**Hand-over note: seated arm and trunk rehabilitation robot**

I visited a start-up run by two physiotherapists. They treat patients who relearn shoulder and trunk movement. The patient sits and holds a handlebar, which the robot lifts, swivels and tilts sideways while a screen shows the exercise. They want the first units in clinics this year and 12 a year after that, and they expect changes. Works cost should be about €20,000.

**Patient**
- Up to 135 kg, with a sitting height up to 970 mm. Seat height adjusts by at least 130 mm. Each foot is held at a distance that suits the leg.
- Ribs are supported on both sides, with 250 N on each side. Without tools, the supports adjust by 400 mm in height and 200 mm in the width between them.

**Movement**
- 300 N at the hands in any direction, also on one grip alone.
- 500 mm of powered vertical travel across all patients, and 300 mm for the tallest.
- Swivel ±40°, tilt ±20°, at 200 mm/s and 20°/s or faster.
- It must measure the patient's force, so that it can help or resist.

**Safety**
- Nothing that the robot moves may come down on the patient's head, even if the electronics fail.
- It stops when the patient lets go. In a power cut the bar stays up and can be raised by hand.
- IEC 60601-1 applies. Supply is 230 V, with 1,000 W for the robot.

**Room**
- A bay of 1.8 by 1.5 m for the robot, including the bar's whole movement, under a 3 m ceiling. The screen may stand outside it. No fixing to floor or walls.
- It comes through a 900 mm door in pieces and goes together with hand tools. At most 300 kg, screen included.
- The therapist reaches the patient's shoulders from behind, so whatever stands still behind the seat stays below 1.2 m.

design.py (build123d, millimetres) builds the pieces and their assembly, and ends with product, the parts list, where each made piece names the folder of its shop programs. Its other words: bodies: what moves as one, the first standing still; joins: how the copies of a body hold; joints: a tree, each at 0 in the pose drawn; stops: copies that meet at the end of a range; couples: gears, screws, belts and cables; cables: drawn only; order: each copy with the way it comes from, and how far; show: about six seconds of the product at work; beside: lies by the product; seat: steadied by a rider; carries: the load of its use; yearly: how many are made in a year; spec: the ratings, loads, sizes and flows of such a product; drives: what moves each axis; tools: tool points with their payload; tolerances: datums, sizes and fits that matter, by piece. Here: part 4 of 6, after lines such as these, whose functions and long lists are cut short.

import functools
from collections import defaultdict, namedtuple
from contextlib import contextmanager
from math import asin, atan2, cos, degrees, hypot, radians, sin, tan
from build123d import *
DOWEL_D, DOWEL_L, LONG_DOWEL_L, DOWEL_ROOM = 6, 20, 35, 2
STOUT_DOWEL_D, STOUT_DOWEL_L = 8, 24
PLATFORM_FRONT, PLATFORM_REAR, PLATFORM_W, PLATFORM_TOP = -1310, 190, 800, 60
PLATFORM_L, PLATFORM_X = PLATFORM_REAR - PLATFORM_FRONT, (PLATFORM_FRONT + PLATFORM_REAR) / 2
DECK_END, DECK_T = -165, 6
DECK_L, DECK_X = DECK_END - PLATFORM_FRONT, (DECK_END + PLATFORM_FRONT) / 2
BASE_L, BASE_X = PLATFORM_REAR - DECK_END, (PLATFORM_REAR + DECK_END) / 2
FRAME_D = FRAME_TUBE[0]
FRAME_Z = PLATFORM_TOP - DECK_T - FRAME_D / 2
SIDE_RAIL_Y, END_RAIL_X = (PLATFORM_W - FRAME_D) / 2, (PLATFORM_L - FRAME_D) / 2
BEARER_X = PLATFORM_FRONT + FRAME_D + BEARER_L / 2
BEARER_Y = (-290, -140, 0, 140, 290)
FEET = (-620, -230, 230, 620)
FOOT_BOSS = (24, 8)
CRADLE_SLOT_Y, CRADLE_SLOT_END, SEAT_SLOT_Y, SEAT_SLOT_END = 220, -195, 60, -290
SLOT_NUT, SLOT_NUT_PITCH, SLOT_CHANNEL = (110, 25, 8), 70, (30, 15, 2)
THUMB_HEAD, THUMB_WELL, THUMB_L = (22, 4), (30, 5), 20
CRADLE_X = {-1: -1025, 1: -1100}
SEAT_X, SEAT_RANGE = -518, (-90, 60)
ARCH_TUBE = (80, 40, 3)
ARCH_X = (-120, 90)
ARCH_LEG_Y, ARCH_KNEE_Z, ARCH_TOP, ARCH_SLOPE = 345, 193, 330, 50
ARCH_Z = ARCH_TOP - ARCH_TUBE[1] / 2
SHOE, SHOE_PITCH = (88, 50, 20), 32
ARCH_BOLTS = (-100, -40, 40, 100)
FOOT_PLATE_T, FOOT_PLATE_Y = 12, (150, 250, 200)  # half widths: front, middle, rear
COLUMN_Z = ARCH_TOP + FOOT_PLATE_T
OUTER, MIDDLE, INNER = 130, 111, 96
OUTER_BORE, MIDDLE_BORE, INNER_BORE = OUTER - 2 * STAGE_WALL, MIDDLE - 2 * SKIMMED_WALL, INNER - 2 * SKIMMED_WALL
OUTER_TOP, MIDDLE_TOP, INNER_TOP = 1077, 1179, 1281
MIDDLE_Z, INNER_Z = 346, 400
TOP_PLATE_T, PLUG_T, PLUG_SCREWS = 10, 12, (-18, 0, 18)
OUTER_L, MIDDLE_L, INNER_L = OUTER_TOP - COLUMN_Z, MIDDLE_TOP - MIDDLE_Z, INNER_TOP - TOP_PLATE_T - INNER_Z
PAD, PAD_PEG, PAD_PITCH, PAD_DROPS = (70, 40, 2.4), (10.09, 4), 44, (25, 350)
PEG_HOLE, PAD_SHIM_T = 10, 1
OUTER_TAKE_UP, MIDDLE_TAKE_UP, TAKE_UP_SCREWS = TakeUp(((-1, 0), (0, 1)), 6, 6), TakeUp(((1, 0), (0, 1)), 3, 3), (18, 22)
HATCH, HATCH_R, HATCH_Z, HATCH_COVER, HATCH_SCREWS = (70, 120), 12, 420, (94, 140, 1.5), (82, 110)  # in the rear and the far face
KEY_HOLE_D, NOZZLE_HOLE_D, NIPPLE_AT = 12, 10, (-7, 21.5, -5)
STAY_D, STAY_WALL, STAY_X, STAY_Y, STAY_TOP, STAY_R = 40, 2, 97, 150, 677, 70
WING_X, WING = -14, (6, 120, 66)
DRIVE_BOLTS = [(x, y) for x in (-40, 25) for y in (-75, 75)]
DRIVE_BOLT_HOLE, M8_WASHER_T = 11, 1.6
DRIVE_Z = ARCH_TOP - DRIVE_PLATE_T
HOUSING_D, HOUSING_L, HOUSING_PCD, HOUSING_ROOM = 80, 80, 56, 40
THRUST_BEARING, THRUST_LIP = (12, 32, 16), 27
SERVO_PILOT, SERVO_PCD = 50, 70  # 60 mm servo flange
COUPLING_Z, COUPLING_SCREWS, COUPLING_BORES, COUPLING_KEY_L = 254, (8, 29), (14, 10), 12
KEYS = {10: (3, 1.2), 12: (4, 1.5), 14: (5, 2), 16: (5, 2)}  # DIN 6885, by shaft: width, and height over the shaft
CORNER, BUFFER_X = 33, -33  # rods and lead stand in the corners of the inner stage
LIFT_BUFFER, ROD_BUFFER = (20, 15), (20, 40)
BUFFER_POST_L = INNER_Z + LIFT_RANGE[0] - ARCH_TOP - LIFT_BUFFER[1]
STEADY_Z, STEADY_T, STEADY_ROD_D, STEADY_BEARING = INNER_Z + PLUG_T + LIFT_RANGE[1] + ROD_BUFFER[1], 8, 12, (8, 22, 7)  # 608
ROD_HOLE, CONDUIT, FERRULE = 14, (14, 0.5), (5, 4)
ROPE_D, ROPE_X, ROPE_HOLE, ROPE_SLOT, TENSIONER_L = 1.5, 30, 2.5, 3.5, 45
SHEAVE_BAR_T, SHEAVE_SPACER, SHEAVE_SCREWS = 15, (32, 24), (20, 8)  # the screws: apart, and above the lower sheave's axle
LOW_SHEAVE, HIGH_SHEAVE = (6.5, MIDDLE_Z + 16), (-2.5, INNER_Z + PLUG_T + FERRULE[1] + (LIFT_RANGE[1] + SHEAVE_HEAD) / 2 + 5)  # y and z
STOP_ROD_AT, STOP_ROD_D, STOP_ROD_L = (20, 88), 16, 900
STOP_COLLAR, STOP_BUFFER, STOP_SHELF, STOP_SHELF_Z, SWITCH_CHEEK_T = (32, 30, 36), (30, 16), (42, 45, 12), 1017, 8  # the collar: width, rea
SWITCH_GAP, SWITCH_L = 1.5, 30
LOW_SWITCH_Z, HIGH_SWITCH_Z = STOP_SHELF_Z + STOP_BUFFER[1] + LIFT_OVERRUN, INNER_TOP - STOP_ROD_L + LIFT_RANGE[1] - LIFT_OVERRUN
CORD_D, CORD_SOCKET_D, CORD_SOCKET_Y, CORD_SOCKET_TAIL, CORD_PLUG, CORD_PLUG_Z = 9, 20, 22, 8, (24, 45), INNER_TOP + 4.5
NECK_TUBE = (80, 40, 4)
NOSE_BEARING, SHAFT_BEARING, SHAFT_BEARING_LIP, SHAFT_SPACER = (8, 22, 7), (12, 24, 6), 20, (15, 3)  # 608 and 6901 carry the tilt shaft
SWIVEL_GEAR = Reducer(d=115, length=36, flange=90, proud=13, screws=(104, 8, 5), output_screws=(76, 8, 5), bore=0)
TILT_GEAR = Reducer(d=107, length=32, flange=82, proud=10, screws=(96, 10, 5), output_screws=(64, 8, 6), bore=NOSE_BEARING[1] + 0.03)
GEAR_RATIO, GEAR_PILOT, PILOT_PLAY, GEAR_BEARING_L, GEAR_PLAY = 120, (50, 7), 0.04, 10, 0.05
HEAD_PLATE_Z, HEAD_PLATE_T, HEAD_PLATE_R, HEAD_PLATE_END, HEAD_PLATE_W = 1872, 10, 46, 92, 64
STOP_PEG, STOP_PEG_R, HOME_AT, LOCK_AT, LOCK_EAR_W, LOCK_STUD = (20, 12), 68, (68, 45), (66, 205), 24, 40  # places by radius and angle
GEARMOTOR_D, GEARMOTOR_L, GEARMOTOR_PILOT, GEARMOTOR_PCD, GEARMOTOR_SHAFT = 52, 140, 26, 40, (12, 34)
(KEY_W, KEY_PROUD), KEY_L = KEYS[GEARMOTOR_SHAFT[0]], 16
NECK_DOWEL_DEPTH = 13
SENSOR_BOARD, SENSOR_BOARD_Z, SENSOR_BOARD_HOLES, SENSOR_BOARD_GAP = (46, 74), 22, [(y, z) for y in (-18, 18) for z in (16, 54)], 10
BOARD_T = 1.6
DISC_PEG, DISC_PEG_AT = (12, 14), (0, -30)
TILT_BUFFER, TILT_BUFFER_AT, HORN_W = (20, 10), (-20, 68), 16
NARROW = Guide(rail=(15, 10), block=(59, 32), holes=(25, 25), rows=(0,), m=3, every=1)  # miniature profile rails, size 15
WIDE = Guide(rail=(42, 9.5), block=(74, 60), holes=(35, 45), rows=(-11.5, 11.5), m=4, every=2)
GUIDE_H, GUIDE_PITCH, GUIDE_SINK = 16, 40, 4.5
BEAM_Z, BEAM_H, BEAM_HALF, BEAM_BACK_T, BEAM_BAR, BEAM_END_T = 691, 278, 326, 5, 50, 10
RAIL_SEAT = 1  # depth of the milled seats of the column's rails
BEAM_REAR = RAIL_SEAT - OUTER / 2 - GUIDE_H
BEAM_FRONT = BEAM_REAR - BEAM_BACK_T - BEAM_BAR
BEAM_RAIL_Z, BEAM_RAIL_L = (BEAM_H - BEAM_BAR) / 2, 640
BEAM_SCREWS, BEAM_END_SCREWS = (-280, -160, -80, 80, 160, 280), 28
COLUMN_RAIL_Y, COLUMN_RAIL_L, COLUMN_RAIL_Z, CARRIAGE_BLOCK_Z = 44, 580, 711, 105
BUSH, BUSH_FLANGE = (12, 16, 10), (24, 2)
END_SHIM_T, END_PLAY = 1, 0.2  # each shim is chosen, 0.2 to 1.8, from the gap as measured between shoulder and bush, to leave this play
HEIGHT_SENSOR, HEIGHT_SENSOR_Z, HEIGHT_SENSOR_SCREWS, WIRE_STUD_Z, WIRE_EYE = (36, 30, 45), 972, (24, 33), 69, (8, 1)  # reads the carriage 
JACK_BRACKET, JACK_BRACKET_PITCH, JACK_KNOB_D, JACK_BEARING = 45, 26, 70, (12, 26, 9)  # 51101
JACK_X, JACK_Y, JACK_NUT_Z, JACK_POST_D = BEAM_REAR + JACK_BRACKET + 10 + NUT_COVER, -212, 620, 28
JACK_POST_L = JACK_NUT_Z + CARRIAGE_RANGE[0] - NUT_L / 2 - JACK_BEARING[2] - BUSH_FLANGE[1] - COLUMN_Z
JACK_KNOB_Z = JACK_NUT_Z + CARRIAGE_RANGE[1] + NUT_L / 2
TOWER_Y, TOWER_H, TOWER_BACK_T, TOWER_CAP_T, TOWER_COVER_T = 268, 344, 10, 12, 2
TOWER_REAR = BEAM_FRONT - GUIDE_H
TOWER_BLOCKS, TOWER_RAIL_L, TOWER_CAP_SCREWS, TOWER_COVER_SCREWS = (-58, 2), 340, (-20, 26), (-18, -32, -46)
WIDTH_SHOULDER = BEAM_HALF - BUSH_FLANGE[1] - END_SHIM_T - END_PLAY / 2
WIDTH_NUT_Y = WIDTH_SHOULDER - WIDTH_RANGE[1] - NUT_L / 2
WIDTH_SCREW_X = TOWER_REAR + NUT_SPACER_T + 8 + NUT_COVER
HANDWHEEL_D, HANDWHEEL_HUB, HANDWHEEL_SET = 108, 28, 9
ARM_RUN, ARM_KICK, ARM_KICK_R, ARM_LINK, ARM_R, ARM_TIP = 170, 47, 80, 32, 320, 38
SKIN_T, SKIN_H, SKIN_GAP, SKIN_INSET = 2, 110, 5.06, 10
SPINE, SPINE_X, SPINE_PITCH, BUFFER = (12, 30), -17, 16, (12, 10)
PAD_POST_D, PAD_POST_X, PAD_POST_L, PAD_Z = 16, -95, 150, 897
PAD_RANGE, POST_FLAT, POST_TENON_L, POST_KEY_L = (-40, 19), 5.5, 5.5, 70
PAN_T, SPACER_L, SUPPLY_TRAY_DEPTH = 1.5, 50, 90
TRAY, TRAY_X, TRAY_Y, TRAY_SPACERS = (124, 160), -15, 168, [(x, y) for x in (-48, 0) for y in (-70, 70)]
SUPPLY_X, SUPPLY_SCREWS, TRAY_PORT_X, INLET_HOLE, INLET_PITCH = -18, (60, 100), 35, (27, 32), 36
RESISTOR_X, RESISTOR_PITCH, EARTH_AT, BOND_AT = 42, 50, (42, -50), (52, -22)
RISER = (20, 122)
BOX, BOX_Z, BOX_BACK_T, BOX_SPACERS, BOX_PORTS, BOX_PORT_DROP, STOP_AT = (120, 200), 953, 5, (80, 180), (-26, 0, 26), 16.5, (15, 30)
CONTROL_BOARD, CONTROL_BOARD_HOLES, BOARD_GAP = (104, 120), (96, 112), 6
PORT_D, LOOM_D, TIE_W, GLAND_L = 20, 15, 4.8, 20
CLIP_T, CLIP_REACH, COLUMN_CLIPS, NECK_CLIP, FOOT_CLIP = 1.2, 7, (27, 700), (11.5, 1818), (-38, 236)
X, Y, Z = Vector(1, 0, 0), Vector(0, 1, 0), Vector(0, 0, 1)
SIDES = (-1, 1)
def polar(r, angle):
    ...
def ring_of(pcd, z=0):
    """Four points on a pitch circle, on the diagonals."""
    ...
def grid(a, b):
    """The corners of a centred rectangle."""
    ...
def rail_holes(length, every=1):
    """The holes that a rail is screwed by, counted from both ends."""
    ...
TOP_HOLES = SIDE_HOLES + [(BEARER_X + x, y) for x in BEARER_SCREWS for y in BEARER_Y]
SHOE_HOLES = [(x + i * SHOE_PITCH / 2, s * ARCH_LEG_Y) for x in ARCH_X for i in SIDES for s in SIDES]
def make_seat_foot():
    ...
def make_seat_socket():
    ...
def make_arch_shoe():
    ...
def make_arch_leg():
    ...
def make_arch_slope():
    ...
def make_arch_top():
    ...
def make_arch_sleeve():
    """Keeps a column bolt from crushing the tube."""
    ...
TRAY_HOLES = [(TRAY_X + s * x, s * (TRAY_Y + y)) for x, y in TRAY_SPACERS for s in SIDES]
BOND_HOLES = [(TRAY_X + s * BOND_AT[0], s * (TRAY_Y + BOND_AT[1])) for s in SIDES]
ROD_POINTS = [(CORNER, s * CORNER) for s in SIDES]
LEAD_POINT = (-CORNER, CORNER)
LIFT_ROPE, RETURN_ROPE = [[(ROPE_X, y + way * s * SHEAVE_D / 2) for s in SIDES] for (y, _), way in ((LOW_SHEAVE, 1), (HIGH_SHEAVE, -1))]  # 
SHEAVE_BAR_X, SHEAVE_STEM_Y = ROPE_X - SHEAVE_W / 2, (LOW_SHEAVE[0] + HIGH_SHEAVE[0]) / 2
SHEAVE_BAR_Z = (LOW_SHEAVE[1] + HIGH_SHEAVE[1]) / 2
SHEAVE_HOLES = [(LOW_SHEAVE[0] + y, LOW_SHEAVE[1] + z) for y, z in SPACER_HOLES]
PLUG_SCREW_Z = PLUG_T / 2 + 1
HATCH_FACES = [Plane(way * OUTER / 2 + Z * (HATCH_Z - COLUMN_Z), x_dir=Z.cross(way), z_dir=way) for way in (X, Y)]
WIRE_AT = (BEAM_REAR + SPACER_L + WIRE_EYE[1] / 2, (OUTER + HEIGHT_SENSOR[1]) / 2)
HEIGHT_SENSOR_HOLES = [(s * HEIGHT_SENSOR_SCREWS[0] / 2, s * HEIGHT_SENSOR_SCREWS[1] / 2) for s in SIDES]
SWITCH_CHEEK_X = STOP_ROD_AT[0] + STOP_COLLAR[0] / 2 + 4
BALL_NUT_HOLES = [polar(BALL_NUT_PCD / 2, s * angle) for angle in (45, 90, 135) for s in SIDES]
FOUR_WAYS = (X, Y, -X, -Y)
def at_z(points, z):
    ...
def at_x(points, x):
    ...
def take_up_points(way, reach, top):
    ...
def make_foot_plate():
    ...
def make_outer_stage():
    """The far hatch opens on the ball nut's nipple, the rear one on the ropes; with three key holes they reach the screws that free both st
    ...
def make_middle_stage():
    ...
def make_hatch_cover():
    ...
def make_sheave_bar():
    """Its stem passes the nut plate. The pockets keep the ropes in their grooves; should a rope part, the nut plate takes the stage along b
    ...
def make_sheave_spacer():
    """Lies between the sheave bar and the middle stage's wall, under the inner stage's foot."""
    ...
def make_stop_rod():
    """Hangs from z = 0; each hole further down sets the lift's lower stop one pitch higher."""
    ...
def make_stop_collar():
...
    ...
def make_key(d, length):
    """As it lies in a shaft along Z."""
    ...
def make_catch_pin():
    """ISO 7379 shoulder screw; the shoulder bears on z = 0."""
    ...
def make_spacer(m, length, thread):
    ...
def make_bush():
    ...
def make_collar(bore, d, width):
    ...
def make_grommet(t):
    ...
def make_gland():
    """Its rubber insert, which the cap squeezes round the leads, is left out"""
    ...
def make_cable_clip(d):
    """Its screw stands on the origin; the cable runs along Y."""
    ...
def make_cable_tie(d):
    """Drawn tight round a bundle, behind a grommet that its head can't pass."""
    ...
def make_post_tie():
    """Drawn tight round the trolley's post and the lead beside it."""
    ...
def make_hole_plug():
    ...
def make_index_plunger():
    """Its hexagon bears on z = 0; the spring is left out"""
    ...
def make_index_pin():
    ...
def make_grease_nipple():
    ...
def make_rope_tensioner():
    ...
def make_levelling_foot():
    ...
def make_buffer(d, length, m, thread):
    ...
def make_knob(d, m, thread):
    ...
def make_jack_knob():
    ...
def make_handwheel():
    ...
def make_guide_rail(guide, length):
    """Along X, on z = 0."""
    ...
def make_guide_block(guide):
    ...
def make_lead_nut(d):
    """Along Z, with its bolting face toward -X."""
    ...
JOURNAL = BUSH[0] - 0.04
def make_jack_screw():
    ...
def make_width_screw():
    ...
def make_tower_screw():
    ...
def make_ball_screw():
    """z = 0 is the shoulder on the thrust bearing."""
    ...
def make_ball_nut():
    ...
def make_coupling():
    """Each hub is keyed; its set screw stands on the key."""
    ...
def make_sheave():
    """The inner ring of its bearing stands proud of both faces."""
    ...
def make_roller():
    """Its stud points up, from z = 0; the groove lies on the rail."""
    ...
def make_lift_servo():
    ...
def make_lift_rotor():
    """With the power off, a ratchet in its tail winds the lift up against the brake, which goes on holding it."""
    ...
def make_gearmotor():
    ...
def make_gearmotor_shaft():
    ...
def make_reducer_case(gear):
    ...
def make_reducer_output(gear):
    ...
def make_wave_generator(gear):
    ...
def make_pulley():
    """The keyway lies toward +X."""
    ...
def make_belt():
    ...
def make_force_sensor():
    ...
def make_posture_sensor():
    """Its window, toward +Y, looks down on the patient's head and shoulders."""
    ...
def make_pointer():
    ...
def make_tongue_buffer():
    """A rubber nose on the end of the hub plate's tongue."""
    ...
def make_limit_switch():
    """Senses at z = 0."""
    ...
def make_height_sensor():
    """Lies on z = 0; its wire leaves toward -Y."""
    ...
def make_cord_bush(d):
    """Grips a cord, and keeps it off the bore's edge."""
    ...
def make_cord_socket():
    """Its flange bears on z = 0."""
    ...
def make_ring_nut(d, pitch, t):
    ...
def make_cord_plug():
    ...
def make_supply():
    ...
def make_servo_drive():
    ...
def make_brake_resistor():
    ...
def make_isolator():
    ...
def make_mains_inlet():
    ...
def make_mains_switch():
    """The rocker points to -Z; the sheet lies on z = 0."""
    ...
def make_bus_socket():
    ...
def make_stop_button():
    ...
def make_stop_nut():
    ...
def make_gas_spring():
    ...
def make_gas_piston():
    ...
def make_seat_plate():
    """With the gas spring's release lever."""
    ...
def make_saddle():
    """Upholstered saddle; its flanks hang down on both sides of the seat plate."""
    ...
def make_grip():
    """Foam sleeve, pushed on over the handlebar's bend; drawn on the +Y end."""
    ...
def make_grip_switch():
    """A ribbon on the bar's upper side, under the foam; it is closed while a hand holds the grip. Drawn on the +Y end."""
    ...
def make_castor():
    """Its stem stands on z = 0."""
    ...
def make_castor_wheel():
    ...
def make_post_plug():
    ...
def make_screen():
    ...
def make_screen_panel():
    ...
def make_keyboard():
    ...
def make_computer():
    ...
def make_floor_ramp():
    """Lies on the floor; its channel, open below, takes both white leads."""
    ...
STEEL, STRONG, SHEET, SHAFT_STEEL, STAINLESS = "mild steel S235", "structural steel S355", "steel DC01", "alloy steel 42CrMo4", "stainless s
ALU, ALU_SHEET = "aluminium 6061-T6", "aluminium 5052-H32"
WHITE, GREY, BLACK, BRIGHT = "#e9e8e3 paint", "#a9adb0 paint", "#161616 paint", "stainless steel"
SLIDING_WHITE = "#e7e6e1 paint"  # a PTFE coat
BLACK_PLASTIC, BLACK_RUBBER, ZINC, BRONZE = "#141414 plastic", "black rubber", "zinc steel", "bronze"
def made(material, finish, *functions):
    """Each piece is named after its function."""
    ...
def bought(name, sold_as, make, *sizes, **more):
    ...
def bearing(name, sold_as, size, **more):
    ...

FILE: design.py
made(STEEL, WHITE, make_seat_foot, make_seat_socket, make_arch_shoe, make_arch_leg, make_arch_slope, make_arch_top, make_arch_sleeve, make_foot_plate, make_outer_stage,
     make_stay, make_stay_wing, make_jack_post, make_stop_shelf, make_switch_cheek, make_mast_rib, make_knee_gusset, make_knee_strap,
     make_boom_gusset, make_boom_strap, make_boom_sleeve, make_arm_rib, make_arm_end, make_pad_arm, make_pad_back)
made(STEEL, SLIDING_WHITE, make_middle_stage, make_inner_stage, make_stage_cap)
made(STRONG, WHITE, make_mast_flange, make_mast, make_boom_slope, make_boom, make_arm_rail, make_arm_web, make_arm_bracket, make_handlebar, make_safety_link)
made("acetal (POM)", "white plastic", make_slide_pad)
made(STEEL, ZINC, make_nut_plate, make_drive_plate, make_steady_rod, make_box_back, make_swivel_housing, make_catch_plate,
     make_sheave_bar, make_sheave_spacer, make_stop_rod, make_stop_collar)
made(ALU, "aluminium", make_drive_housing, make_steady_plate, make_motor_lantern, make_head_plate, make_head_neck, make_bearing_plate, make_sensor_plate,
     make_motor_plate, make_tilt_link, make_sensor_foot, make_nut_spacer, make_jack_bracket, make_slide_guide, make_boom_saddle, make_axis_box_back)
made(ALU, WHITE, make_head_cheek, make_hub_block, make_hub_cap, make_hub_plate, make_beam_back, make_beam_bar, make_beam_end,
     make_tower_back, make_tower_cap, make_trolley_plate, make_trolley_spine)
made(ALU_SHEET, WHITE, make_outer_skin, make_inner_skin, make_axis_box_cover)
made(SHAFT_STEEL, "blackened steel", make_tilt_shaft)
made(STAINLESS, BRIGHT, make_pad_shim, make_lead_conduit, make_belt_shim, make_sensor_arm, make_pad_slide, make_pad_post)
made("PA12", "#b4b6b4 plastic", make_sensor_cap)
made(ALU, "#25282c paint", make_sensor_disc)
made("foam", "#b9ab8c plastic", make_pad_cushion)
made(SHEET, WHITE, make_tower_cover, make_hatch_cover)
made(SHEET, ZINC, make_tray, make_supply_tray)
made(SHEET, GREY, make_box_cover)
made("FR4", "green plastic", make_control_board, make_axis_board, make_sensor_board)
made(STEEL, BLACK, make_cart_base, make_cart_post, make_cart_gusset, make_cart_rib, make_screen_plate, make_shelf_pad)
made(ALU_SHEET, BLACK, make_keyboard_shelf, make_computer_shelf)
made("acetal (POM)", "white plastic", make_steady_glide)

for size in NUTS:
    bought("Nut " + size.split()[1], size, make_nut, size)
for m in LOCKNUTS:
    bought(f"Locknut M{m}", f"ISO7040 M{m}", make_locknut, m)
for m in SHAFT_NUTS:
    bought(f"Shaft nut M{m}", f"self-locking shaft nut GUK M{m}x1", make_shaft_nut, m, material="steel", finish=ZINC)
bought("Lock washer", "toothed lock washer DIN 6798 A4", make_ring, 4.3, 8, 0.5, material="steel", finish=ZINC)
bought("Earth lug", "ring lug M4 for the earth wire", make_ring, 4.3, 8, 0.8, material="brass", finish="steel")
bought("Post plug", "ribbed tube plug 80x40", make_post_plug, material="LDPE", finish=BLACK_PLASTIC, grams=15)
bought("Washer M10", "ISO7089 M10", make_ring, 10.5, 20, 2)
bought("Washer M8", "ISO7089 M8", make_ring, 8.4, 16, M8_WASHER_T)
bought("Wide washer", "wide washer ISO 7093, 6.4x18x1.6", make_ring, 6.4, 18, 1.6, material="steel", finish=ZINC)
bought("Rope ferrule", "swaged stop sleeve for 1.5 mm wire rope", make_ring, ROPE_D, *FERRULE, material="copper", finish="copper")
bought("Rope tensioner", "tensioner for 1.5 mm wire rope, with swaged end, lock nut and M4 stud", make_rope_tensioner, material="steel", finish=BRIGHT, grams=9)
bought("Grease nipple", "funnel grease nipple DIN 3405 A, M6", make_grease_nipple, material="steel", finish=ZINC, grams=2)
bought("Hole plug", f"ribbed blanking plug for a {KEY_HOLE_D} mm hole", make_hole_plug, material="LDPE", finish="#e9e8e3 plastic")
bought("Shaft spacer", "spacer ring 12x15x3", make_ring, SHAFT_BEARING[0] + 0.1, *SHAFT_SPACER, material="steel", finish="steel")
bought("Shim 12", "shim ring DIN 988 12x18x1", make_ring, 12.1, 18, 1, material="steel", finish="steel")
bought("End shim", "shim rings DIN 988 12x18, 0.2 to 1.8 thick, chosen at assembly", make_ring, BUSH[0] + 0.1, 18, END_SHIM_T, material="steel", finish="steel")
for name, bore in (("housing", JACK_BEARING[0] + 1), ("shaft", JACK_BEARING[0])):
    bought(f"Jack bearing {name} washer", "thrust ball bearing 51101, 12x26x9", make_ring, bore, JACK_BEARING[1], JACK_BEARING[2] / 2, material="steel", finish="steel", grams=11)
bearing("Steady bearing", "BEARING 608", STEADY_BEARING)
bearing("Nose bearing", "BEARING 608", NOSE_BEARING)
bearing("Shaft bearing", "BEARING 6901", SHAFT_BEARING)
bearing("Thrust bearing", "double-row angular contact ball bearing 3201-2RS, 12x32x16", THRUST_BEARING, material="steel", finish="steel")
for name, d, length in (("Dowel", DOWEL_D, DOWEL_L), ("Long dowel", DOWEL_D, LONG_DOWEL_L), ("Stout dowel", STOUT_DOWEL_D, STOUT_DOWEL_L)):  # austenitic stainless
    bought(name, f"ISO2338 {d}x{length}", make_pin, d, length)
for name, length, head in (("Diamond pin", DOWEL_L, DOWEL_L // 2), ("Long diamond pin", LONG_DOWEL_L, LONG_DOWEL_L - NECK_DOWEL_DEPTH - HEAD_PLATE_T)):
    bought(name, f"hardened diamond locating pin {DOWEL_D}x{length}, shank m6, head g6 and {head} long", make_diamond_pin, length, head, material="steel", finish="blackened steel")
bought("Catch pin", "shoulder screw ISO 7379, 12x20 with M10 thread, class 12.9", make_catch_pin, material="steel", finish="blackened steel", grams=42)
bought("Thumb screw", "flat thumb screw M6x20 with folding ring", make_buffer, *THUMB_HEAD, 6, THUMB_L, material="steel", finish=BRIGHT, grams=14)
bought("Magnet", "MAGNET 6x3", make_pin, 6, 3)  # magnetised across its diameter
for name, d, length in (("Key", GEARMOTOR_SHAFT[0], KEY_L), ("Screw key", COUPLING_BORES[1], COUPLING_KEY_L), ("Post key", PAD_POST_D, POST_KEY_L)):
    bought(name, f"parallel key DIN 6885 A {KEYS[d][0]}x{KEYS[d][0]}x{length}", make_key, d, length, material="steel", finish="steel")
bought("Flanged bush", "sintered bronze flanged bush 12x16x12", make_bush, material="bronze", finish=BRONZE)
bought("Jack collar", "shaft collar DIN 705 A 12", make_collar, BUSH[0], 22, 12, material="steel", finish=ZINC)
bought("Long spacer", "hex spacer M4x50, male-female", make_spacer, 4, SPACER_L, 10, material="steel", finish=ZINC)
bought("Supply spacer", "hex spacer M4x90, male-female", make_spacer, 4, SUPPLY_TRAY_DEPTH, 10, material="steel", finish=ZINC)
bought("Buffer spacer", f"hex spacer M6x{BUFFER_POST_L}, male-female", make_spacer, 6, BUFFER_POST_L, 8, material="steel", finish=ZINC)
bought("Board spacer", "hex spacer M3x6, male-female", make_spacer, 3, BOARD_GAP, 4, material="brass", finish="brass")
bought("Sensor board spacer", "hex spacer M3x10, male-female", make_spacer, 3, SENSOR_BOARD_GAP, 6, material="brass", finish="brass")
for name, t in (("Sheet grommet", PAN_T), ("Tube grommet", NECK_TUBE[2]), ("Plate grommet", FOOT_PLATE_T)):
    bought(name, f"split rubber grommet for a 20 mm hole in {t} mm", make_grommet, t, material="rubber", finish=BLACK_RUBBER)
for d in (5, 11, LOOM_D):
    bought(f"Cable clip {d:.0f}", f"P-clip for {d} mm of cable", make_cable_clip, d, material="PA6", finish="white plastic")
for name, d in (("Loom tie", LOOM_D - 1), ("Tray tie", PORT_D - 4.5)):  # over a wrap of tape
    bought(name, f"cable tie {TIE_W} mm", make_cable_tie, d, material="PA6", finish=BLACK_PLASTIC)
bought("Post tie", f"cable tie {TIE_W} x 300 mm", make_post_tie, material="PA6", finish=BLACK_PLASTIC)
bought("Levelling foot", "levelling foot M8x30, 44 mm", make_levelling_foot, material="steel", finish=BLACK_PLASTIC, grams=55)
for name, (d, length) in (("Lift buffer", LIFT_BUFFER), ("Tilt buffer", TILT_BUFFER)):
    bought(name, f"polyurethane buffer {d}x{length}, 92 Shore A, M6 stud", make_buffer, d, length, 6, 8, material="steel", finish=BLACK_RUBBER, grams=12)
bought("Rod buffer", "hollow polyurethane buffer 20x12x40, 92 Shore A", make_ring, STEADY_ROD_D + 0.2, *ROD_BUFFER, material="TPU", finish=BLACK_RUBBER, grams=10)
bought("Stop buffer", "hollow polyurethane buffer 30x18x16, 92 Shore A", make_ring, STOP_ROD_D + 2, *STOP_BUFFER, material="TPU", finish=BLACK_RUBBER, grams=9)
PLUNGER = "spring-loaded index plunger M12x1.5, hardened pin 6, stroke 9"
bought("Index plunger", PLUNGER, make_index_plunger, material="steel", finish="blackened steel", grams=20)
bought("Index pin", PLUNGER, make_index_pin, material="steel", finish=BLACK_PLASTIC, grams=15)
bought("Disc peg", "knurled finger peg 12x14, M4 stud", make_buffer, *DISC_PEG, 4, 8, material="steel", finish=BRIGHT, grams=13)
bought("Stop peg", "stop peg 20x12 with polyurethane sleeve, M10 stud", make_buffer, *STOP_PEG, 10, 14, material="steel", finish=BLACK_RUBBER, grams=25)
bought("Trolley buffer", "polyurethane buffer 12x10, M4 stud", make_buffer, *BUFFER, 4, 8, material="steel", finish=BLACK_RUBBER, grams=4)
for name, d, m, thread in (("Clamp knob", 26, 6, 16), ("Brake knob", 32, 6, 45), ("Link knob", 32, 8, 20), ("Lock knob", 32, 8, LOCK_STUD)):
    bought(name, f"star knob {d} with stud M{m}x{thread}", make_knob, d, m, thread, material="steel", finish=BLACK_PLASTIC, grams=25)
bought("Jack knob", "star knob 70, bore 12", make_jack_knob, material="aluminium", finish=WHITE, grams=115)
bought("Handwheel", "four-spoke handwheel 108 with revolving handle, bore 12", make_handwheel, material="aluminium", finish=BLACK_PLASTIC, grams=230)
NARROW_GUIDE, WIDE_GUIDE = "miniature linear guide, size 15, with long blocks", "wide miniature linear guide, size 15, with long blocks"
for name, length in (("Column", COLUMN_RAIL_L), ("Beam", BEAM_RAIL_L)):
    bought(f"{name} rail", NARROW_GUIDE, make_guide_rail, NARROW, length, material="steel", finish=BRIGHT, grams=round(1.06 * length))
bought("Guide block", NARROW_GUIDE, make_guide_block, NARROW, material="steel", finish="steel", grams=92)
bought("Tower rail", WIDE_GUIDE, make_guide_rail, WIDE, TOWER_RAIL_L, material="steel", finish=BRIGHT, grams=round(2.86 * TOWER_RAIL_L))
bought("Wide guide block", WIDE_GUIDE, make_guide_block, WIDE, material="steel", finish="steel", grams=215)
JACK, WIDTH_SCREW, TOWER_SCREW = "lead screw Tr20x4 with bronze block nut", "right and left-hand lead screw Tr16x4 with two bronze block nuts", "lead screw Tr16x4 with bronze block nut"
bought("Jack screw", JACK, make_jack_screw, material="steel", finish="steel", grams=860)
bought("Jack nut", JACK, make_lead_nut, 20, material="bronze", finish=BRONZE, grams=260)
bought("Width screw", WIDTH_SCREW, make_width_screw, material="steel", finish="steel", grams=1450)
bought("Width nut", WIDTH_SCREW, make_lead_nut, 16, material="bronze", finish=BRONZE, grams=250)
bought("Tower screw", TOWER_SCREW, make_tower_screw, material="steel", finish="blackened steel", grams=470)
bought("Tower nut", TOWER_SCREW, make_lead_nut, 16, material="bronze", finish=BRONZE, grams=250)
BALL_SCREW = "ball screw 16x5 with flange nut and machined ends"
bought("Ball screw", BALL_SCREW, make_ball_screw, material="steel", finish="steel", grams=1050)
bought("Ball nut", BALL_SCREW, make_ball_nut, material="steel", finish="steel", grams=250)
bought("Coupling", "jaw coupling 30x37, keyed bores 14 and 10, 7 N m", make_coupling, material="aluminium", finish="aluminium", grams=55)
bought("Sheave", "wire rope sheave 30x7 with sealed ball bearing, bore 5", make_sheave, material="steel", finish="steel", grams=25)
bought("Roller", "track roller 22 with U groove and M6 stud", make_roller, material="steel", finish=BLACK_PLASTIC, grams=22)
SERVO = "servo motor 48 V 400 W, 1.27 N m, 3000 rpm, with spring-applied brake, multi-turn absolute encoder and a hexagon socket in the shaft's tail"
bought("Lift servo", SERVO, make_lift_servo, material="aluminium", finish=BLACK, grams=1400)
bought("Lift rotor", SERVO, make_lift_rotor, material="steel", finish="steel", grams=400)
GEAR_SIZE = "size 25, 87 N m at 2000 rpm, mean 140, peak 217, momentary 395, tilting moment 258"
for axis, gear, housing, grams in (("Swivel", SWIVEL_GEAR, "closed flange", 2100), ("Tilt", TILT_GEAR, "bored flange", 1800)):
    for name, make, share in (("reducer", make_reducer_case, 0.55), ("reducer flange", make_reducer_output, 0.4), ("wave generator", make_wave_generator, 0.05)):
        bought(f"{axis} {name}", f"strain wave reducer {GEAR_RATIO}:1 with cross-roller output bearing, {housing}, {GEAR_SIZE}", make, gear, material="steel", finish="steel", grams=round(share * grams))
GEARMOTOR = "brushless gear motor 24 V 80 W, 7:1, 1.43 N m, with spring-applied brake of 0.2 N m and Hall sensors"
bought("Gearmotor", GEARMOTOR, make_gearmotor, material="steel", finish=GREY, grams=1050)
bought("Gearmotor shaft", GEARMOTOR, make_gearmotor_shaft, material="steel", finish="steel", grams=80)
bought("Pulley", "timing pulley HTD 28-8M-20, bore 12 with keyway", make_pulley, material="aluminium", finish="#d8c838 paint", grams=270)
bought("Belt", "timing belt HTD 480-8M-20", make_belt, material="rubber", finish="#55585a plastic", grams=54)
bought("Force sensor", "six-axis force and torque sensor 5 kN, 250 N m, overload 600 N m, 5 V, RS-485", make_force_sensor, material="steel", finish="#77777f paint", grams=620)
bought("Posture sensor", "time-of-flight depth sensor, 8x8 zones over 60 degrees, 5 V, RS-485", make_posture_sensor, material="aluminium", finish=BLACK, grams=50)
bought("Pointer", "laser pointer module, class 1, 5 V", make_pointer, material="aluminium", finish=BLACK, grams=22)
bought("Tongue buffer", "rubber buffer 40x22 with M4 insert", make_tongue_buffer, material="steel", finish="#3a2a20 plastic", grams=14)
bought("Limit switch", "inductive proximity sensor M8x1, range 4 mm on steel and aluminium, 24 V", make_limit_switch, material="brass", finish="steel", grams=12)
bought("Collar switch", "inductive proximity sensor M8x1, normally closed, range 4 mm on steel, 24 V", make_limit_switch, material="brass", finish="steel", grams=12)
bought("Height sensor", "draw-wire sensor 500 mm, potentiometer 10 kohm, 5 V", make_height_sensor, material="PA6", finish=BLACK_PLASTIC, grams=50)
bought("Wire eye", "ring eye M4 for a draw wire", make_ring, 4.3, *WIRE_EYE, material="brass", finish="steel")
bought("Grip switch", "self-adhesive ribbon switch 8x1.5, 5 N, 30 V", make_grip_switch, material="rubber", finish=BLACK_RUBBER, grams=10)
for name, d in (("Cord bush", CORD_D), ("Lead bush", 5)):
    bought(name, f"strain-relief bush for a {d} mm cord in a 13 mm bore", make_cord_bush, d, material="PA6", finish=BLACK_PLASTIC)
bought("Cord socket", "round panel socket M20x1, 10 poles, 10 A", make_cord_socket, material="zinc", finish="steel", grams=30)
bought("Socket nut", "ring nut M20x1", make_ring_nut, CORD_SOCKET_D, 1, 4, material="brass", finish="steel", grams=5)
bought("Cable gland", "cable gland M20x1.5 with a three-hole insert", make_gland, material="brass", finish="steel", grams=28)
bought("Gland nut", "ring nut M20x1.5", make_ring_nut, PORT_D, 1.5, 5, material="brass", finish="steel", grams=6)
bought("Cord plug", "round plug M20x1, 10 poles, 10 A, keyed", make_cord_plug, material="zinc", finish="steel", grams=45)
bought("Supply", "medical power supply with fan, 230 V 1000 W, outputs 48 V 12.5 A (25 A for 5 s) and 24 V 16 A", make_supply, material="aluminium", finish="aluminium", grams=1150)
bought("Servo drive", "servo drive 48 V, 10 A, 30 A peak, with two-channel safe torque off that also drops its brake output, limit inputs and RS-485", make_servo_drive, material="aluminium", finish=BLACK, grams=320)
bought("Brake resistor", "braking resistor 10 ohm 50 W", make_brake_resistor, material="aluminium", finish="brass", grams=45)
bought("Mains inlet", "mains inlet IEC C14 with two fuses T6.3A", make_mains_inlet, material="PA6", finish=BLACK_PLASTIC, grams=45)
bought("Mains switch", "snap-in rocker switch, two poles, 250 V 10 A", make_mains_switch, material="PA6", finish=BLACK_PLASTIC, grams=6)
bought("Bus socket", "panel socket RJ45", make_bus_socket, material="zinc", finish=BLACK_PLASTIC, grams=25)
STOP = "emergency stop switch 16 mm, two break contacts"
bought("Stop button", STOP, make_stop_button, material="PA6", finish="#8c1a16 plastic", grams=20)
bought("Stop nut", "panel nut M16x1", make_stop_nut, material="brass", finish="steel", grams=3)
GAS_SPRING = "locking gas spring for seats, non-rotating, 150 mm stroke, class 4"
bought("Gas spring", GAS_SPRING, make_gas_spring, material="steel", finish=BLACK, grams=700)
bought("Gas piston", GAS_SPRING, make_gas_piston, material="steel", finish=BLACK, grams=550)
bought("Seat plate", "seat plate with taper socket and release lever", make_seat_plate, material="steel", finish=BLACK, grams=900)
bought("Saddle", "upholstered saddle seat", make_saddle, material="plywood", finish="#121212 plastic", grams=3200)
bought("Grip", "foam grip 36x25x380, closed end", make_grip, material="foam", finish="#2a1011 plastic", grams=52)
bought("Castor", "swivel castor 72 with brake, stem M8x10", make_castor, material="steel", finish=ZINC, grams=230)
bought("Castor wheel", "swivel castor 72 with brake, stem M8x10", make_castor_wheel, material="PA6", finish="#4a4a48 plastic", grams=110)
bought("Screen", "monitor 32 inch, VESA 200", make_screen, material="steel", finish=BLACK_PLASTIC, grams=4500)
bought("Screen panel", "monitor 32 inch, VESA 200", make_screen_panel, material="glass", finish="#a9c0ee plastic", grams=2000)
bought("Keyboard", "keyboard with M4 inserts", make_keyboard, material="aluminium", finish="#26262a plastic", grams=550)
bought("Computer", "fanless computer with wall flanges", make_computer, material="aluminium", finish=BLACK, grams=1100)
bought("Isolator", "medical isolating transformer 230 V 150 VA", make_isolator, material="steel", finish=BLACK, grams=3000)
bought("Floor ramp", "rubber floor cable ramp 80x12 with channel 30x7, cut to 2150 mm", make_floor_ramp, material="rubber", finish=BLACK_RUBBER, grams=1250)


# ================================================================ assembly, in its order
# Screws and studs that have no locknut are set with medium threadlocker.
places, bodies, joins = defaultdict(list), {"frame": []}, []
order = []
benches = [order]
CAP, BUTTON, SUNK, HEX, SET = "ISO4762", "ISO7380", "ISO10642", "ISO4017", "ISO4026"
SCREW_NAMES = {CAP: "Cap screw", BUTTON: "Button screw", SUNK: "Countersunk screw", HEX: "Bolt", SET: "Set screw"}


def seat(at, z=Z, x=None):
    return Plane(origin=Vector(at), z_dir=z, x_dir=x).location


def flip(side):
    """The near copy of a piece is the far one turned over."""
    return Rot(0 if side > 0 else 180, 0, 0)


def numbers(v):
    return [round(k, 4) + 0.0 for k in v]


def join(kind, first, *others):
    joins.extend([first, other, kind] for other in others)


class Station:
    """Places copies on one body, in the coordinates of one sub-assembly."""

    def __init__(self, body, frame=Location()):
        self.body, self.frame = body, frame

    def on(self, body):
        return Station(body, self.frame)

    def at(self, place):
        return Station(self.body, self.frame * place)

    def point(self, *p):
        return numbers((self.frame * Pos(*p)).position)

    def way(self, way):
        return numbers((self.frame * Pos(way)).position - self.frame.position)

    def copy(self, name, place=(0, 0, 0)):
        places[name].append(self.frame * (place if isinstance(place, Location) else Pos(place)))
        bodies.setdefault(self.body, []).append(copy := f"{name}-{len(places[name])}")
        return copy

    def step(self, copies, way=None, travel=60, **more):
        benches[-1].append({"put": list(copies), **({"from": self.way(way), "travel": travel} if way else {}), **more})
        return copies

    def put(self, name, place=(0, 0, 0), way=None, travel=60, **more):
        return self.step([self.copy(name, place)], way, travel, **more)[0]

    def many(self, name, spots, way, travel=60, **more):
        return self.step([self.copy(name, spot) for spot in spots], way, travel, **more)

    def screws(self, standard, m, length, points, out, **more):
        """points: where the heads bear; out: the side they come from, unless a path is given."""
        name = f"{SCREW_NAMES[standard]} M{m}x{length}"
        bought(name, f"{standard} M{m}x{length}", make_screw, standard, m, length)
        return self.many(name, [seat(p, out) for p in points], None if more else out, length + 10, **more)

    def bearing(self, name, place, turning, way, travel=30):
        return self.step([self.copy(f"{name} outer ring", place), self.on(turning).copy(f"{name} inner ring", place)], way, travel)

    @contextmanager
    def group(self, name, way=None, travel=100, **more):
        """Built aside, then brought in as one."""
        benches.append([])
        yield
        steps = benches.pop()
        benches[-1].append({"group": name, "steps": steps})
        self.step(["@" + name], way, travel, **more)


def cable_clip(station, d, screw):
    """Gives the place of the clip's eye."""
    station.put(f"Cable clip {d:.0f}", way=Z, travel=20)
    station.screws(BUTTON, 4, screw, [(0, 0, 2)], Z)
    return station.at(Pos(d / 2 + CLIP_REACH, 0, d / 2 + CLIP_T + 0.1))


frame = Station("frame")
SIDE_NAMES = {-1: "left", 1: "right"}  # the patient's

# ---------------------------------------------------------------- platform, MIG welded
DECK_Z = PLATFORM_TOP - DECK_T
with frame.group("platform frame"):
    cross = frame.put("Cross rail", seat((DECK_END, 0, FRAME_Z), Z, Y))
    bearers = frame.many("Bearer", [(BEARER_X, y, FRAME_Z) for y in BEARER_Y], Z)
    sides = frame.many("Side rail", [seat((PLATFORM_X, s * SIDE_RAIL_Y, FRAME_Z), Z, s * X) for s in SIDES], Z)
    ends = frame.many("End rail", [seat((PLATFORM_X + s * END_RAIL_X, 0, FRAME_Z), Z, -s * Y) for s in SIDES], Z)
    FOOT_POINTS = [(PLATFORM_X + x, s * SIDE_RAIL_Y) for s in SIDES for x in FEET]
    bosses = frame.many("Foot boss", at_z(FOOT_POINTS, FRAME_Z - FRAME_D / 2 - FOOT_BOSS[1]), -Z)
    channels = frame.many("Slot channel", [(BEARER_X, s * y, DECK_Z - SLOT_CHANNEL[1]) for y in (SEAT_SLOT_Y, CRADLE_SLOT_Y) for s in SIDES], Z)
    join("weld", cross, *bearers, *channels, *sides)
    join("weld", ends[0], *bearers, *channels)
    for k, rail in enumerate(sides):
        join("weld", rail, *ends, *bosses[k * len(FEET):(k + 1) * len(FEET)])
    join("weld", frame.put("Base plate", (BASE_X, 0, DECK_Z), Z), *sides, ends[1])
frame.many("Levelling foot", at_z(FOOT_POINTS, 0), -Z, 40)
stool = frame.at(Pos(SEAT_X, 0, 0))
cradles = {s: Station(f"{SIDE_NAMES[s]} cradle", Pos(CRADLE_X[s], s * CRADLE_SLOT_Y, PLATFORM_TOP)) for s in SIDES}
stool.many("Slot nut", [(0, s * SEAT_SLOT_Y, DECK_Z - SLOT_NUT[2]) for s in SIDES], Z)
for cradle in cradles.values():
    cradle.put("Slot nut", (0, 0, -DECK_T - SLOT_NUT[2]), Z)
deck = frame.put("Deck", (DECK_X, 0, DECK_Z), Z)
frame.screws(SUNK, 4, 10, at_z(TOP_HOLES, PLATFORM_TOP), Z)

# ---------------------------------------------------------------- arches, MIG welded
for k, x in enumerate(ARCH_X):
    with frame.group(f"arch {k + 1}", Z):
        top = frame.put("Arch top", seat((x, 0, ARCH_Z), Z, Y))
        join("weld", top, *frame.many("Arch sleeve", [(x, y, ARCH_Z) for y in ARCH_BOLTS], Z))
        for s in SIDES:
            up, out = polar(1, ARCH_SLOPE)[::-1]
            slope = frame.put("Arch slope", seat((x, s * ARCH_LEG_Y, ARCH_KNEE_Z), (0, s * up, out), (0, -s * out, up)), X, 100)
            leg = frame.put("Arch leg", seat((x, s * ARCH_LEG_Y, PLATFORM_TOP + SHOE[2]), s * Y, Z), -Z)
            join("weld", slope, top, leg)
            join("weld", leg, frame.put("Arch shoe", (x, s * ARCH_LEG_Y, PLATFORM_TOP), -Z))
frame.screws(CAP, 8, 25, at_z(SHOE_HOLES, DECK_Z), -Z)

# ---------------------------------------------------------------- column
mast, middle, rotor = Station("mast"), Station("middle stage"), Station("lift rotor")
jack, carriage = Station("jack screw", Pos(JACK_X, JACK_Y, 0)), Station("carriage", Pos(BEAM_REAR, 0, BEAM_Z))
TRAY_DEPTHS = {-1: SPACER_L, 1: SUPPLY_TRAY_DEPTH}
UNIT_Z = PAN_T + BOARD_GAP


def slide_pads(station, tube, bore, top, take_up):
    for drop in PAD_DROPS[::-1]:
        for way in FOUR_WAYS:
            pad = station.at(seat(way * (bore / 2 - PAD_SHIM_T) + Z * (top - drop), way, way.cross(Z)))
            with station.group(f"slide pad {len(places['Slide pad']) + 1}", path=[numbers(-way * 12), [0, 0, drop + PAD[1]]]):
                join("press", tube, pad.put("Slide pad"))
                pad.put("Pad shim", way=Z, travel=10)
    for way in map(Vector, take_up.faces):
        station.screws(SET, take_up.m, take_up.length, take_up_points(way, bore / 2 + take_up.length, top), way)


def lay_rail(station, name, length, origin, along, screw, guide=NARROW):
    """A rail on a face that looks toward -X."""
    rail = station.at(seat(origin, -X, along))
    rail.put(name, way=Z)
    rail.screws(CAP, guide.m, screw, [(x, y, guide.rail[1] - GUIDE_SINK) for x in rail_holes(length, guide.every) for y in guide.rows], Z)


def tied_port(station, wall, at, out):
    """A grommet in a pan's wall, with a tie behind it that takes a pull on the leads."""
    join("snap", wall, station.put("Sheet grommet", seat(Vector(at) - out * PAN_T, out), out, 20))
    station.put("Tray tie", seat(Vector(at) - out * (PAN_T + 2), -out, Z), in_place="tied")


with frame.group("column", Z, 300):
    with frame.group("outer stage"):  # MIG welded
        foot_plate = frame.put("Foot plate", (0, 0, ARCH_TOP))
        outer = frame.put("Outer stage", (0, 0, COLUMN_Z), Z)
        jack_post = frame.put("Jack post", (JACK_X, JACK_Y, COLUMN_Z), Z)
        join("weld", foot_plate, outer, jack_post)
        for s in SIDES:
            wing = frame.put("Stay wing", Pos(WING_X - WING[0] / 2, s * OUTER / 2, STAY_TOP) * flip(s), s * Y)
            join("weld", frame.put("Stay", (STAY_X, s * STAY_Y, COLUMN_Z), X), foot_plate, wing)
            join("weld", outer, wing)
        switch_cheek = frame.put("Switch cheek", (SWITCH_CHEEK_X, STOP_ROD_AT[1], STOP_SHELF_Z), Y)
        stop_shelf = frame.put("Stop shelf", (*STOP_ROD_AT, STOP_SHELF_Z), Y)
        join("weld", outer, switch_cheek, stop_shelf)
        join("weld", switch_cheek, stop_shelf)
    slide_pads(frame, outer, OUTER_BORE, OUTER_TOP, OUTER_TAKE_UP)
    with frame.group("lift drive", -Z, 800):
        housing = frame.put("Drive housing", (0, 0, DRIVE_Z - HOUSING_L))
        thrust_outer, thrust_inner = frame.bearing("Thrust bearing", (0, 0, DRIVE_Z - THRUST_BEARING[2]), rotor.body, Z)
        drive_plate = frame.put("Drive plate", (0, 0, DRIVE_Z), Z)
        frame.screws(SUNK, 6, 20, ring_of(HOUSING_PCD, ARCH_TOP), Z)
        frame.put("Rope tensioner", (*RETURN_ROPE[1], ARCH_TOP), Z)
        with frame.group("ball screw", Z):
            ball_screw, ball_nut = frame.step([rotor.copy("Ball screw", (0, 0, DRIVE_Z)), mast.copy("Ball nut", (0, 0, INNER_Z))])
            mast.put("Grease nipple", seat(Vector(NIPPLE_AT) + Z * INNER_Z, Y, X), Y, 20)
            nut_plate = mast.put("Nut plate", (0, 0, INNER_Z), Z, 500)
            mast.screws(CAP, 5, 20, at_z(BALL_NUT_HOLES, INNER_Z - 10), -Z)
        join("press", housing, thrust_outer)
        join("press", ball_screw, thrust_inner)
        rotor.put("Shim 12", (0, 0, DRIVE_Z - THRUST_BEARING[2] - 1), -Z, 80)
        rotor.put("Shaft nut M12", seat((0, 0, DRIVE_Z - THRUST_BEARING[2] - 1), -Z), -Z, 80)
        join("press", ball_screw, rotor.put("Screw key", (0, 0, COUPLING_Z + COUPLING_SCREWS[1]), path=[[5, 0, 0], [0, 0, -70]]))
        rotor.put("Coupling", (0, 0, COUPLING_Z), -Z)
        servo = frame.at(seat((0, 0, DRIVE_Z - HOUSING_L), Z, -X))
        lift_motor = servo.step([servo.copy("Lift servo"), rotor.copy("Lift rotor", (0, 0, DRIVE_Z - HOUSING_L))], -Z)
        frame.screws(CAP, 5, 16, ring_of(SERVO_PCD, DRIVE_Z - HOUSING_L - 8), -Z)
        for z, bore, length in zip(COUPLING_SCREWS, COUPLING_BORES, (6, 8)):
            rotor.screws(SET, 5, length, [(bore / 2 + KEYS[bore][1] + length, 0, COUPLING_Z + z)], X)
        frame.put("Buffer spacer", (BUFFER_X, 0, ARCH_TOP), path=[[0, 0, 12], [-60, 0, 0]])
        lift_buffer = frame.put("Lift buffer", (BUFFER_X, 0, ARCH_TOP + BUFFER_POST_L), path=[[0, 0, 12], [-60, 0, 0]])
        conduit = frame.put("Lead conduit", (*LEAD_POINT, DRIVE_Z), Z, 300)
        join("glue", drive_plate, conduit)
        mast.put("Rope ferrule", (*LIFT_ROPE[0], INNER_Z + PLUG_T), Z)
        mast.put("Rope ferrule", (*RETURN_ROPE[0], INNER_Z - FERRULE[1]), -Z, 20)
        with middle.group("sheave bar", X):
            middle.put("Sheave bar", (SHEAVE_BAR_X, 0, SHEAVE_BAR_Z))
            middle.put("Sheave spacer", (SHEAVE_BAR_X + SHEAVE_BAR_T, *LOW_SHEAVE), X)
            sheaves = middle.many("Sheave", [seat((ROPE_X, *at), X) for at in (LOW_SHEAVE, HIGH_SHEAVE)], -X)
            for at, length in ((LOW_SHEAVE, 20), (HIGH_SHEAVE, 12)):
                middle.screws(BUTTON, 5, length, [(SHEAVE_BAR_X, *at)], -X)
        frame.many("Steady rod", at_z(ROD_POINTS, ARCH_TOP), Z, 300)
        frame.screws(CAP, 6, 20, at_z(ROD_POINTS, DRIVE_Z), -Z)
        rod_buffers = frame.many("Rod buffer", at_z(ROD_POINTS, STEADY_Z - ROD_BUFFER[1]), Z)
        steady = frame.put("Steady plate", (0, 0, STEADY_Z), Z)
        for way in FOUR_WAYS:
            join("press", steady, *frame.many("Steady glide", [seat(p + Z * STEADY_Z, way) for p in glide_points(way)], way, 10))
        frame.screws(CAP, 6, 20, at_z(ROD_POINTS, STEADY_Z + STEADY_T), Z)
        rings = frame.bearing("Steady bearing", (0, 0, STEADY_Z + 1), rotor.body, Z)
        join("glue", steady, rings[0], *rod_buffers)
        join("press", ball_screw, rings[1])
        join("press", conduit, frame.put("Cord bush", (*LEAD_POINT, STEADY_Z + STEADY_T), Z))
        frame.put("Rope ferrule", (*LIFT_ROPE[1], STEADY_Z + STEADY_T), Z)
    frame.many("Washer M8", at_z(DRIVE_BOLTS, DRIVE_Z - M8_WASHER_T), -Z, 20)
    frame.screws(CAP, 8, 20, at_z(DRIVE_BOLTS, DRIVE_Z - M8_WASHER_T), -Z)

    # Both sliding stages go in from above, and so come out of the standing column
    with mast.group("inner stage", Z, 700):
        inner = mast.put("Inner stage", (0, 0, INNER_Z))
        join("weld", inner, mast.put("Stage cap", (0, 0, INNER_Z + INNER_L), Z))
        mast.put("Cord socket", (0, CORD_SOCKET_Y, INNER_Z + INNER_L), -Z, 900)
        mast.put("Socket nut", (0, CORD_SOCKET_Y, INNER_TOP), Z)
    for s in SIDES:
        mast.screws(SUNK, 4, 12, [(x, s * INNER / 2, INNER_Z + PLUG_SCREW_Z) for x in PLUG_SCREWS], s * Y, path=[[0, s * 40, 0]])
    with middle.group("middle stage", Z, 960):
        slide_pads(middle, middle.put("Middle stage", (0, 0, MIDDLE_Z)), MIDDLE_BORE, MIDDLE_TOP, MIDDLE_TAKE_UP)
    middle.screws(SUNK, 5, 20, at_x(SHEAVE_HOLES, MIDDLE / 2), X, path=[[40, 0, 0]])
    join("press", outer, *frame.many("Hole plug", [seat((x, -OUTER / 2, INNER_Z + PLUG_SCREW_Z), -Y) for x in PLUG_SCREWS], -Y, 20))
    for face in HATCH_FACES:
        hatch = frame.at(Pos(0, 0, COLUMN_Z) * face.location)
        hatch.put("Hatch cover", way=Z, travel=20)
        hatch.screws(BUTTON, 4, 8, at_z(grid(*HATCH_SCREWS), HATCH_COVER[2]), Z)

    # The lower stop's buffer and the limit switches
    stop_buffer = frame.put("Stop buffer", (*STOP_ROD_AT, STOP_SHELF_Z), Z)
    join("glue", stop_shelf, stop_buffer)
    switches = [frame.at(seat((STOP_ROD_AT[0] + w / 2 + SWITCH_GAP, STOP_ROD_AT[1], z), -X)) for w, z in ((STOP_COLLAR[0], LOW_SWITCH_Z), (STOP_ROD_D, HIGH_SWITCH_Z))]
    for name, switch in zip(("Collar switch", "Limit switch"), switches):
        switch.put(name, way=-Z, travel=30)
    frame.many("Nut M8x1", [seat((SWITCH_CHEEK_X + SWITCH_CHEEK_T, STOP_ROD_AT[1], z), X) for z in (LOW_SWITCH_Z, HIGH_SWITCH_Z)], X, 30)

    # The carriage and its jack
    for s in SIDES:
        lay_rail(frame, "Column rail", COLUMN_RAIL_L, (RAIL_SEAT - OUTER / 2, s * COLUMN_RAIL_Y, COLUMN_RAIL_Z), Z, 10)
    for z in (-CARRIAGE_BLOCK_Z, CARRIAGE_BLOCK_Z):
        carriage.many("Guide block", [seat((GUIDE_H, s * COLUMN_RAIL_Y, z), -X, Z) for s in SIDES], Z, 460)
    carriage.put("Beam back", way=-X)
    carriage.screws(SUNK, 3, 8, at_x(block_holes(CARRIAGE_BLOCKS), -BEAM_BACK_T), -X)
    carriage.many("Beam bar", [Pos(BEAM_BAR_X, 0, s * BEAM_RAIL_Z) * flip(s) for s in SIDES], -X)
    carriage.screws(CAP, 8, 20, [(0, y, s * BEAM_RAIL_Z) for y in BEAM_SCREWS for s in SIDES], X)
    height_sensor = frame.at(seat((WIRE_AT[0], OUTER / 2, HEIGHT_SENSOR_Z), Y, -X))
    height_sensor.put("Height sensor", way=Z)
    height_sensor.screws(CAP, 4, 35, at_z(HEIGHT_SENSOR_HOLES, HEIGHT_SENSOR[1]), Z)
    wire_stud = carriage.at(seat((0, WIRE_AT[1], WIRE_STUD_Z), X, Y))
    wire_stud.put("Long spacer", way=Z, travel=20)
    wire_stud.put("Nut M4", seat((0, 0, -BEAM_BACK_T), -Z), -Z)
    wire_stud.put("Wire eye", (0, 0, SPACER_L), Z, 10)
    wire_stud.screws(BUTTON, 4, 8, [(0, 0, SPACER_L + WIRE_EYE[1])], Z)
    carriage.put("Jack bracket", way=X, travel=20)
    carriage.screws(SUNK, 6, 65, [(JACK_BRACKET, y, -BEAM_RAIL_Z) for y in JACK_BRACKET_HOLES], X)
    join("press", jack_post, frame.put("Flanged bush", (JACK_X, JACK_Y, COLUMN_Z + JACK_POST_L), Z))
    join("press", foot_plate, frame.put("Flanged bush", seat((JACK_X, JACK_Y, ARCH_TOP), -Z), -Z))
    thrust = jack.at(Pos(0, 0, COLUMN_Z + JACK_POST_L + BUSH_FLANGE[1]))
    _, jack_washer = thrust.step([thrust.on(frame.body).copy("Jack bearing housing washer"), thrust.copy("Jack bearing shaft washer", (0, 0, JACK_BEARING[2] / 2))], Z)
    jack_screw, jack_nut = jack.step([jack.copy("Jack screw", (0, 0, JACK_NUT_Z)), jack.on(carriage.body).copy("Jack nut", (0, 0, JACK_NUT_Z))], Z, 180)
    carriage.screws(CAP, 5, 60, at_x(JACK_NUT_HOLES, -BEAM_BACK_T), -X)
    jack.put("Jack collar", (0, 0, ARCH_TOP - BUSH_FLANGE[1] - 12.1), -Z)
    jack.screws(SET, 6, 6, [(JOURNAL / 2 + 6, 0, ARCH_TOP - BUSH_FLANGE[1] - 6.1)], X)
    jack_knob = jack.put("Jack knob", Pos(0, 0, JACK_KNOB_Z) * Rot(0, 0, -90), Z)
    jack.screws(SET, 6, 8, [(0, -JOURNAL / 2 - 8, JACK_KNOB_Z + HANDWHEEL_SET)], -Y)

    # Two trays under the foot plate: the supply on the right, the lift's drive on the left
    for s in SIDES:
        frame.many("Supply spacer" if s > 0 else "Long spacer", [seat((x, y, ARCH_TOP), -Z) for x, y in TRAY_HOLES if s * y > 0], -Z)
        join("snap", foot_plate, frame.put("Plate grommet", (RISER[0], s * RISER[1], ARCH_TOP), Z))
    for name, drop in (("Lock washer", 0), ("Earth lug", 0.5)):  # earths the frame
        frame.many(name, [seat((x, y, ARCH_TOP - drop), -Z) for x, y in BOND_HOLES], -Z)
    frame.screws(BUTTON, 4, 8, at_z(BOND_HOLES, ARCH_TOP - 1.3), -Z)
    trays = {s: frame.at(seat((TRAY_X, s * TRAY_Y, ARCH_TOP - depth - PAN_T), Z, s * X)) for s, depth in TRAY_DEPTHS.items()}
    for s, tray in trays.items():
        with tray.group(f"{SIDE_NAMES[s]} tray", -Z):
            pan_copy = tray.put("Supply tray" if s > 0 else "Tray")
            tray.put("Mains inlet" if s > 0 else "Bus socket", seat((TRAY_PORT_X, TRAY[1] / 2 - PAN_T, PORT_Z), Y, X), path=[tray.way(-Y * 10), [0, 0, 100]])
            tray.screws(BUTTON, 3, 6, [(TRAY_PORT_X + i * INLET_PITCH / 2, TRAY[1] / 2, PORT_Z) for i in SIDES], Y)
            tray.screws(BUTTON, 4, 12, [(*EARTH_AT, 0)], -Z)  # earth stud
            for name, z in (("Lock washer", 0), ("Nut M4", 0.5), ("Earth lug", 3.7), ("Earth lug", 4.5), ("Lock washer", 5.3), ("Nut M4", 5.8)):
                tray.put(name, (*EARTH_AT, PAN_T + z), Z)
            with tray.group(f"{SIDE_NAMES[s]} unit", Z):
                tray.put("Supply" if s > 0 else "Servo drive", (SUPPLY_X, 0, UNIT_Z))
                tray.many("Board spacer", [seat(p, -Z) for p in at_z(UNIT_HOLES, UNIT_Z)], -Z)
            tray.screws(BUTTON, 3, 6, at_z(UNIT_HOLES, 0), -Z)
            if s > 0:
                join("snap", pan_copy, tray.put("Mains switch", (RESISTOR_X, 0, 0), -Z, 30))
            else:
                tray.put("Brake resistor", (RESISTOR_X, 0, PAN_T), Z)
                tray.screws(BUTTON, 3, 6, [(RESISTOR_X, i * RESISTOR_PITCH / 2, 0) for i in SIDES], -Z)
            tied_port(tray, pan_copy, (TRAY_PORT_X, -TRAY[1] / 2, PAN_T + TRAY_DEPTHS[s] - PORT_DROP), -Y)
        tray.screws(BUTTON, 4, 8, at_z(TRAY_SPACERS, 0), -Z)

for x, s in zip(ARCH_X, SIDES):
    frame.screws(HEX, 10, 70, [(x, y, COLUMN_Z) for y in ARCH_BOLTS], Z, path=[[0, 0, 80], [s * 150, 0, 0]])
    for name, drop in (("Washer M10", 0), ("Locknut M10", 2)):
        frame.many(name, [seat((x, y, ARCH_TOP - ARCH_TUBE[1] - drop), -Z) for y in ARCH_BOLTS], None, path=[[0, 0, -30], [s * 150, 0, 0]])

# ---------------------------------------------------------------- control box
BOARD_TOP, ON_SPACERS = BOX_BACK_T + BOARD_GAP + BOARD_T, seat((0, 0, BOX_BACK_T + SPACER_L + PAN_T), -Z, -X)
box = frame.at(seat((OUTER / 2, 0, BOX_Z), X, Y))
box.put("Box back", way=Z)
box.many("Long spacer", at_z(grid(*BOX_SPACERS), BOX_BACK_T), Z)
box.many("Board spacer", at_z(CONTROL_BOARD_POINTS, BOX_BACK_T), Z)
box.put("Control board", (0, 0, BOX_BACK_T + BOARD_GAP), Z, 80)
box.screws(BUTTON, 3, 6, at_z(CONTROL_BOARD_POINTS, BOARD_TOP), Z)
lid = box.at(ON_SPACERS)
with box.group("box cover", Z):
    cover = lid.put("Box cover")
    button = lid.at(seat((-STOP_AT[0], BOX[1] / 2, PAN_T + SPACER_L - STOP_AT[1]), Y, X))
    button.put("Stop button", way=Z)
    button.put("Stop nut", (0, 0, -PAN_T - 4), -Z, 30)
    for x in BOX_PORTS:
        tied_port(lid, cover, (x, -BOX[1] / 2, BOX_PORT_DROP), -Y)
lid.screws(BUTTON, 4, 8, at_z(grid(*BOX_SPACERS), 0), -Z)
column_clips = {s: cable_clip(frame.at(seat((OUTER / 2, s * COLUMN_CLIPS[0], COLUMN_CLIPS[1]), X, s * Y)), d, 6) for s, d in zip(SIDES, (5, LOOM_D))}
foot_clip = cable_clip(frame.at(Pos(*FOOT_CLIP, COLUMN_Z)), 5, 8)


# ---------------------------------------------------------------- cross beam
def handwheel(station, place):
    wheel = station.at(place)
    copy = wheel.put("Handwheel", way=Z)
    wheel.screws(SET, 6, 8, [(JOURNAL / 2 + 8, 0, HANDWHEEL_SET)], X)
    return copy


for s in SIDES:
    lay_rail(carriage, "Beam rail", BEAM_RAIL_L, (BEAM_FRONT - BEAM_REAR, 0, s * BEAM_RAIL_Z), Y, 12)

width = Station("width screw", seat((WIDTH_SCREW_X, 0, BEAM_Z), -Y, X))
towers = {s: Station(f"{SIDE_NAMES[s]} tower", Pos(TOWER_REAR, s * TOWER_Y, BEAM_Z) * flip(s)) for s in SIDES}
NUT_ALONG_Y = Pos(0, WIDTH_NUT_Y - TOWER_Y, 0) * Rot(90, 0, 0)
width_screw, *width_nuts = frame.step([width.copy("Width screw"), *(t.copy("Width nut", Pos(WIDTH_SCREW_X - TOWER_REAR, 0, 0) * NUT_ALONG_Y) for t in towers.values())], -X, 80)
width_shims = [width.put("End shim", seat((0, 0, -s * WIDTH_SHOULDER), -s * Z), -s * Z) for s in SIDES]  # the two also centre the screw
for s in SIDES:
    end = carriage.at(Pos(0, s * BEAM_HALF, 0) * flip(s))
    with end.group(f"{SIDE_NAMES[s]} beam end", Y):
        plate = end.put("Beam end", (0, BEAM_END_T / 2, 0))
        join("press", plate, end.put("Flanged bush", seat((WIDTH_SCREW_X - BEAM_REAR, 0, 0), -Y), -Y))
    end.screws(SUNK, 6, 20, [(x, BEAM_END_T, z) for x, z in BEAM_END_HOLES], Y)

# ---------------------------------------------------------------- towers, arms and pad trolleys
STOP_GAP = degrees(asin(SPINE[1] / 2 / hypot(r := ARM_R - SKIN_GAP - SKIN_T - BUFFER[1], BUFFER[0] / 2)) + atan2(BUFFER[0] / 2, r))
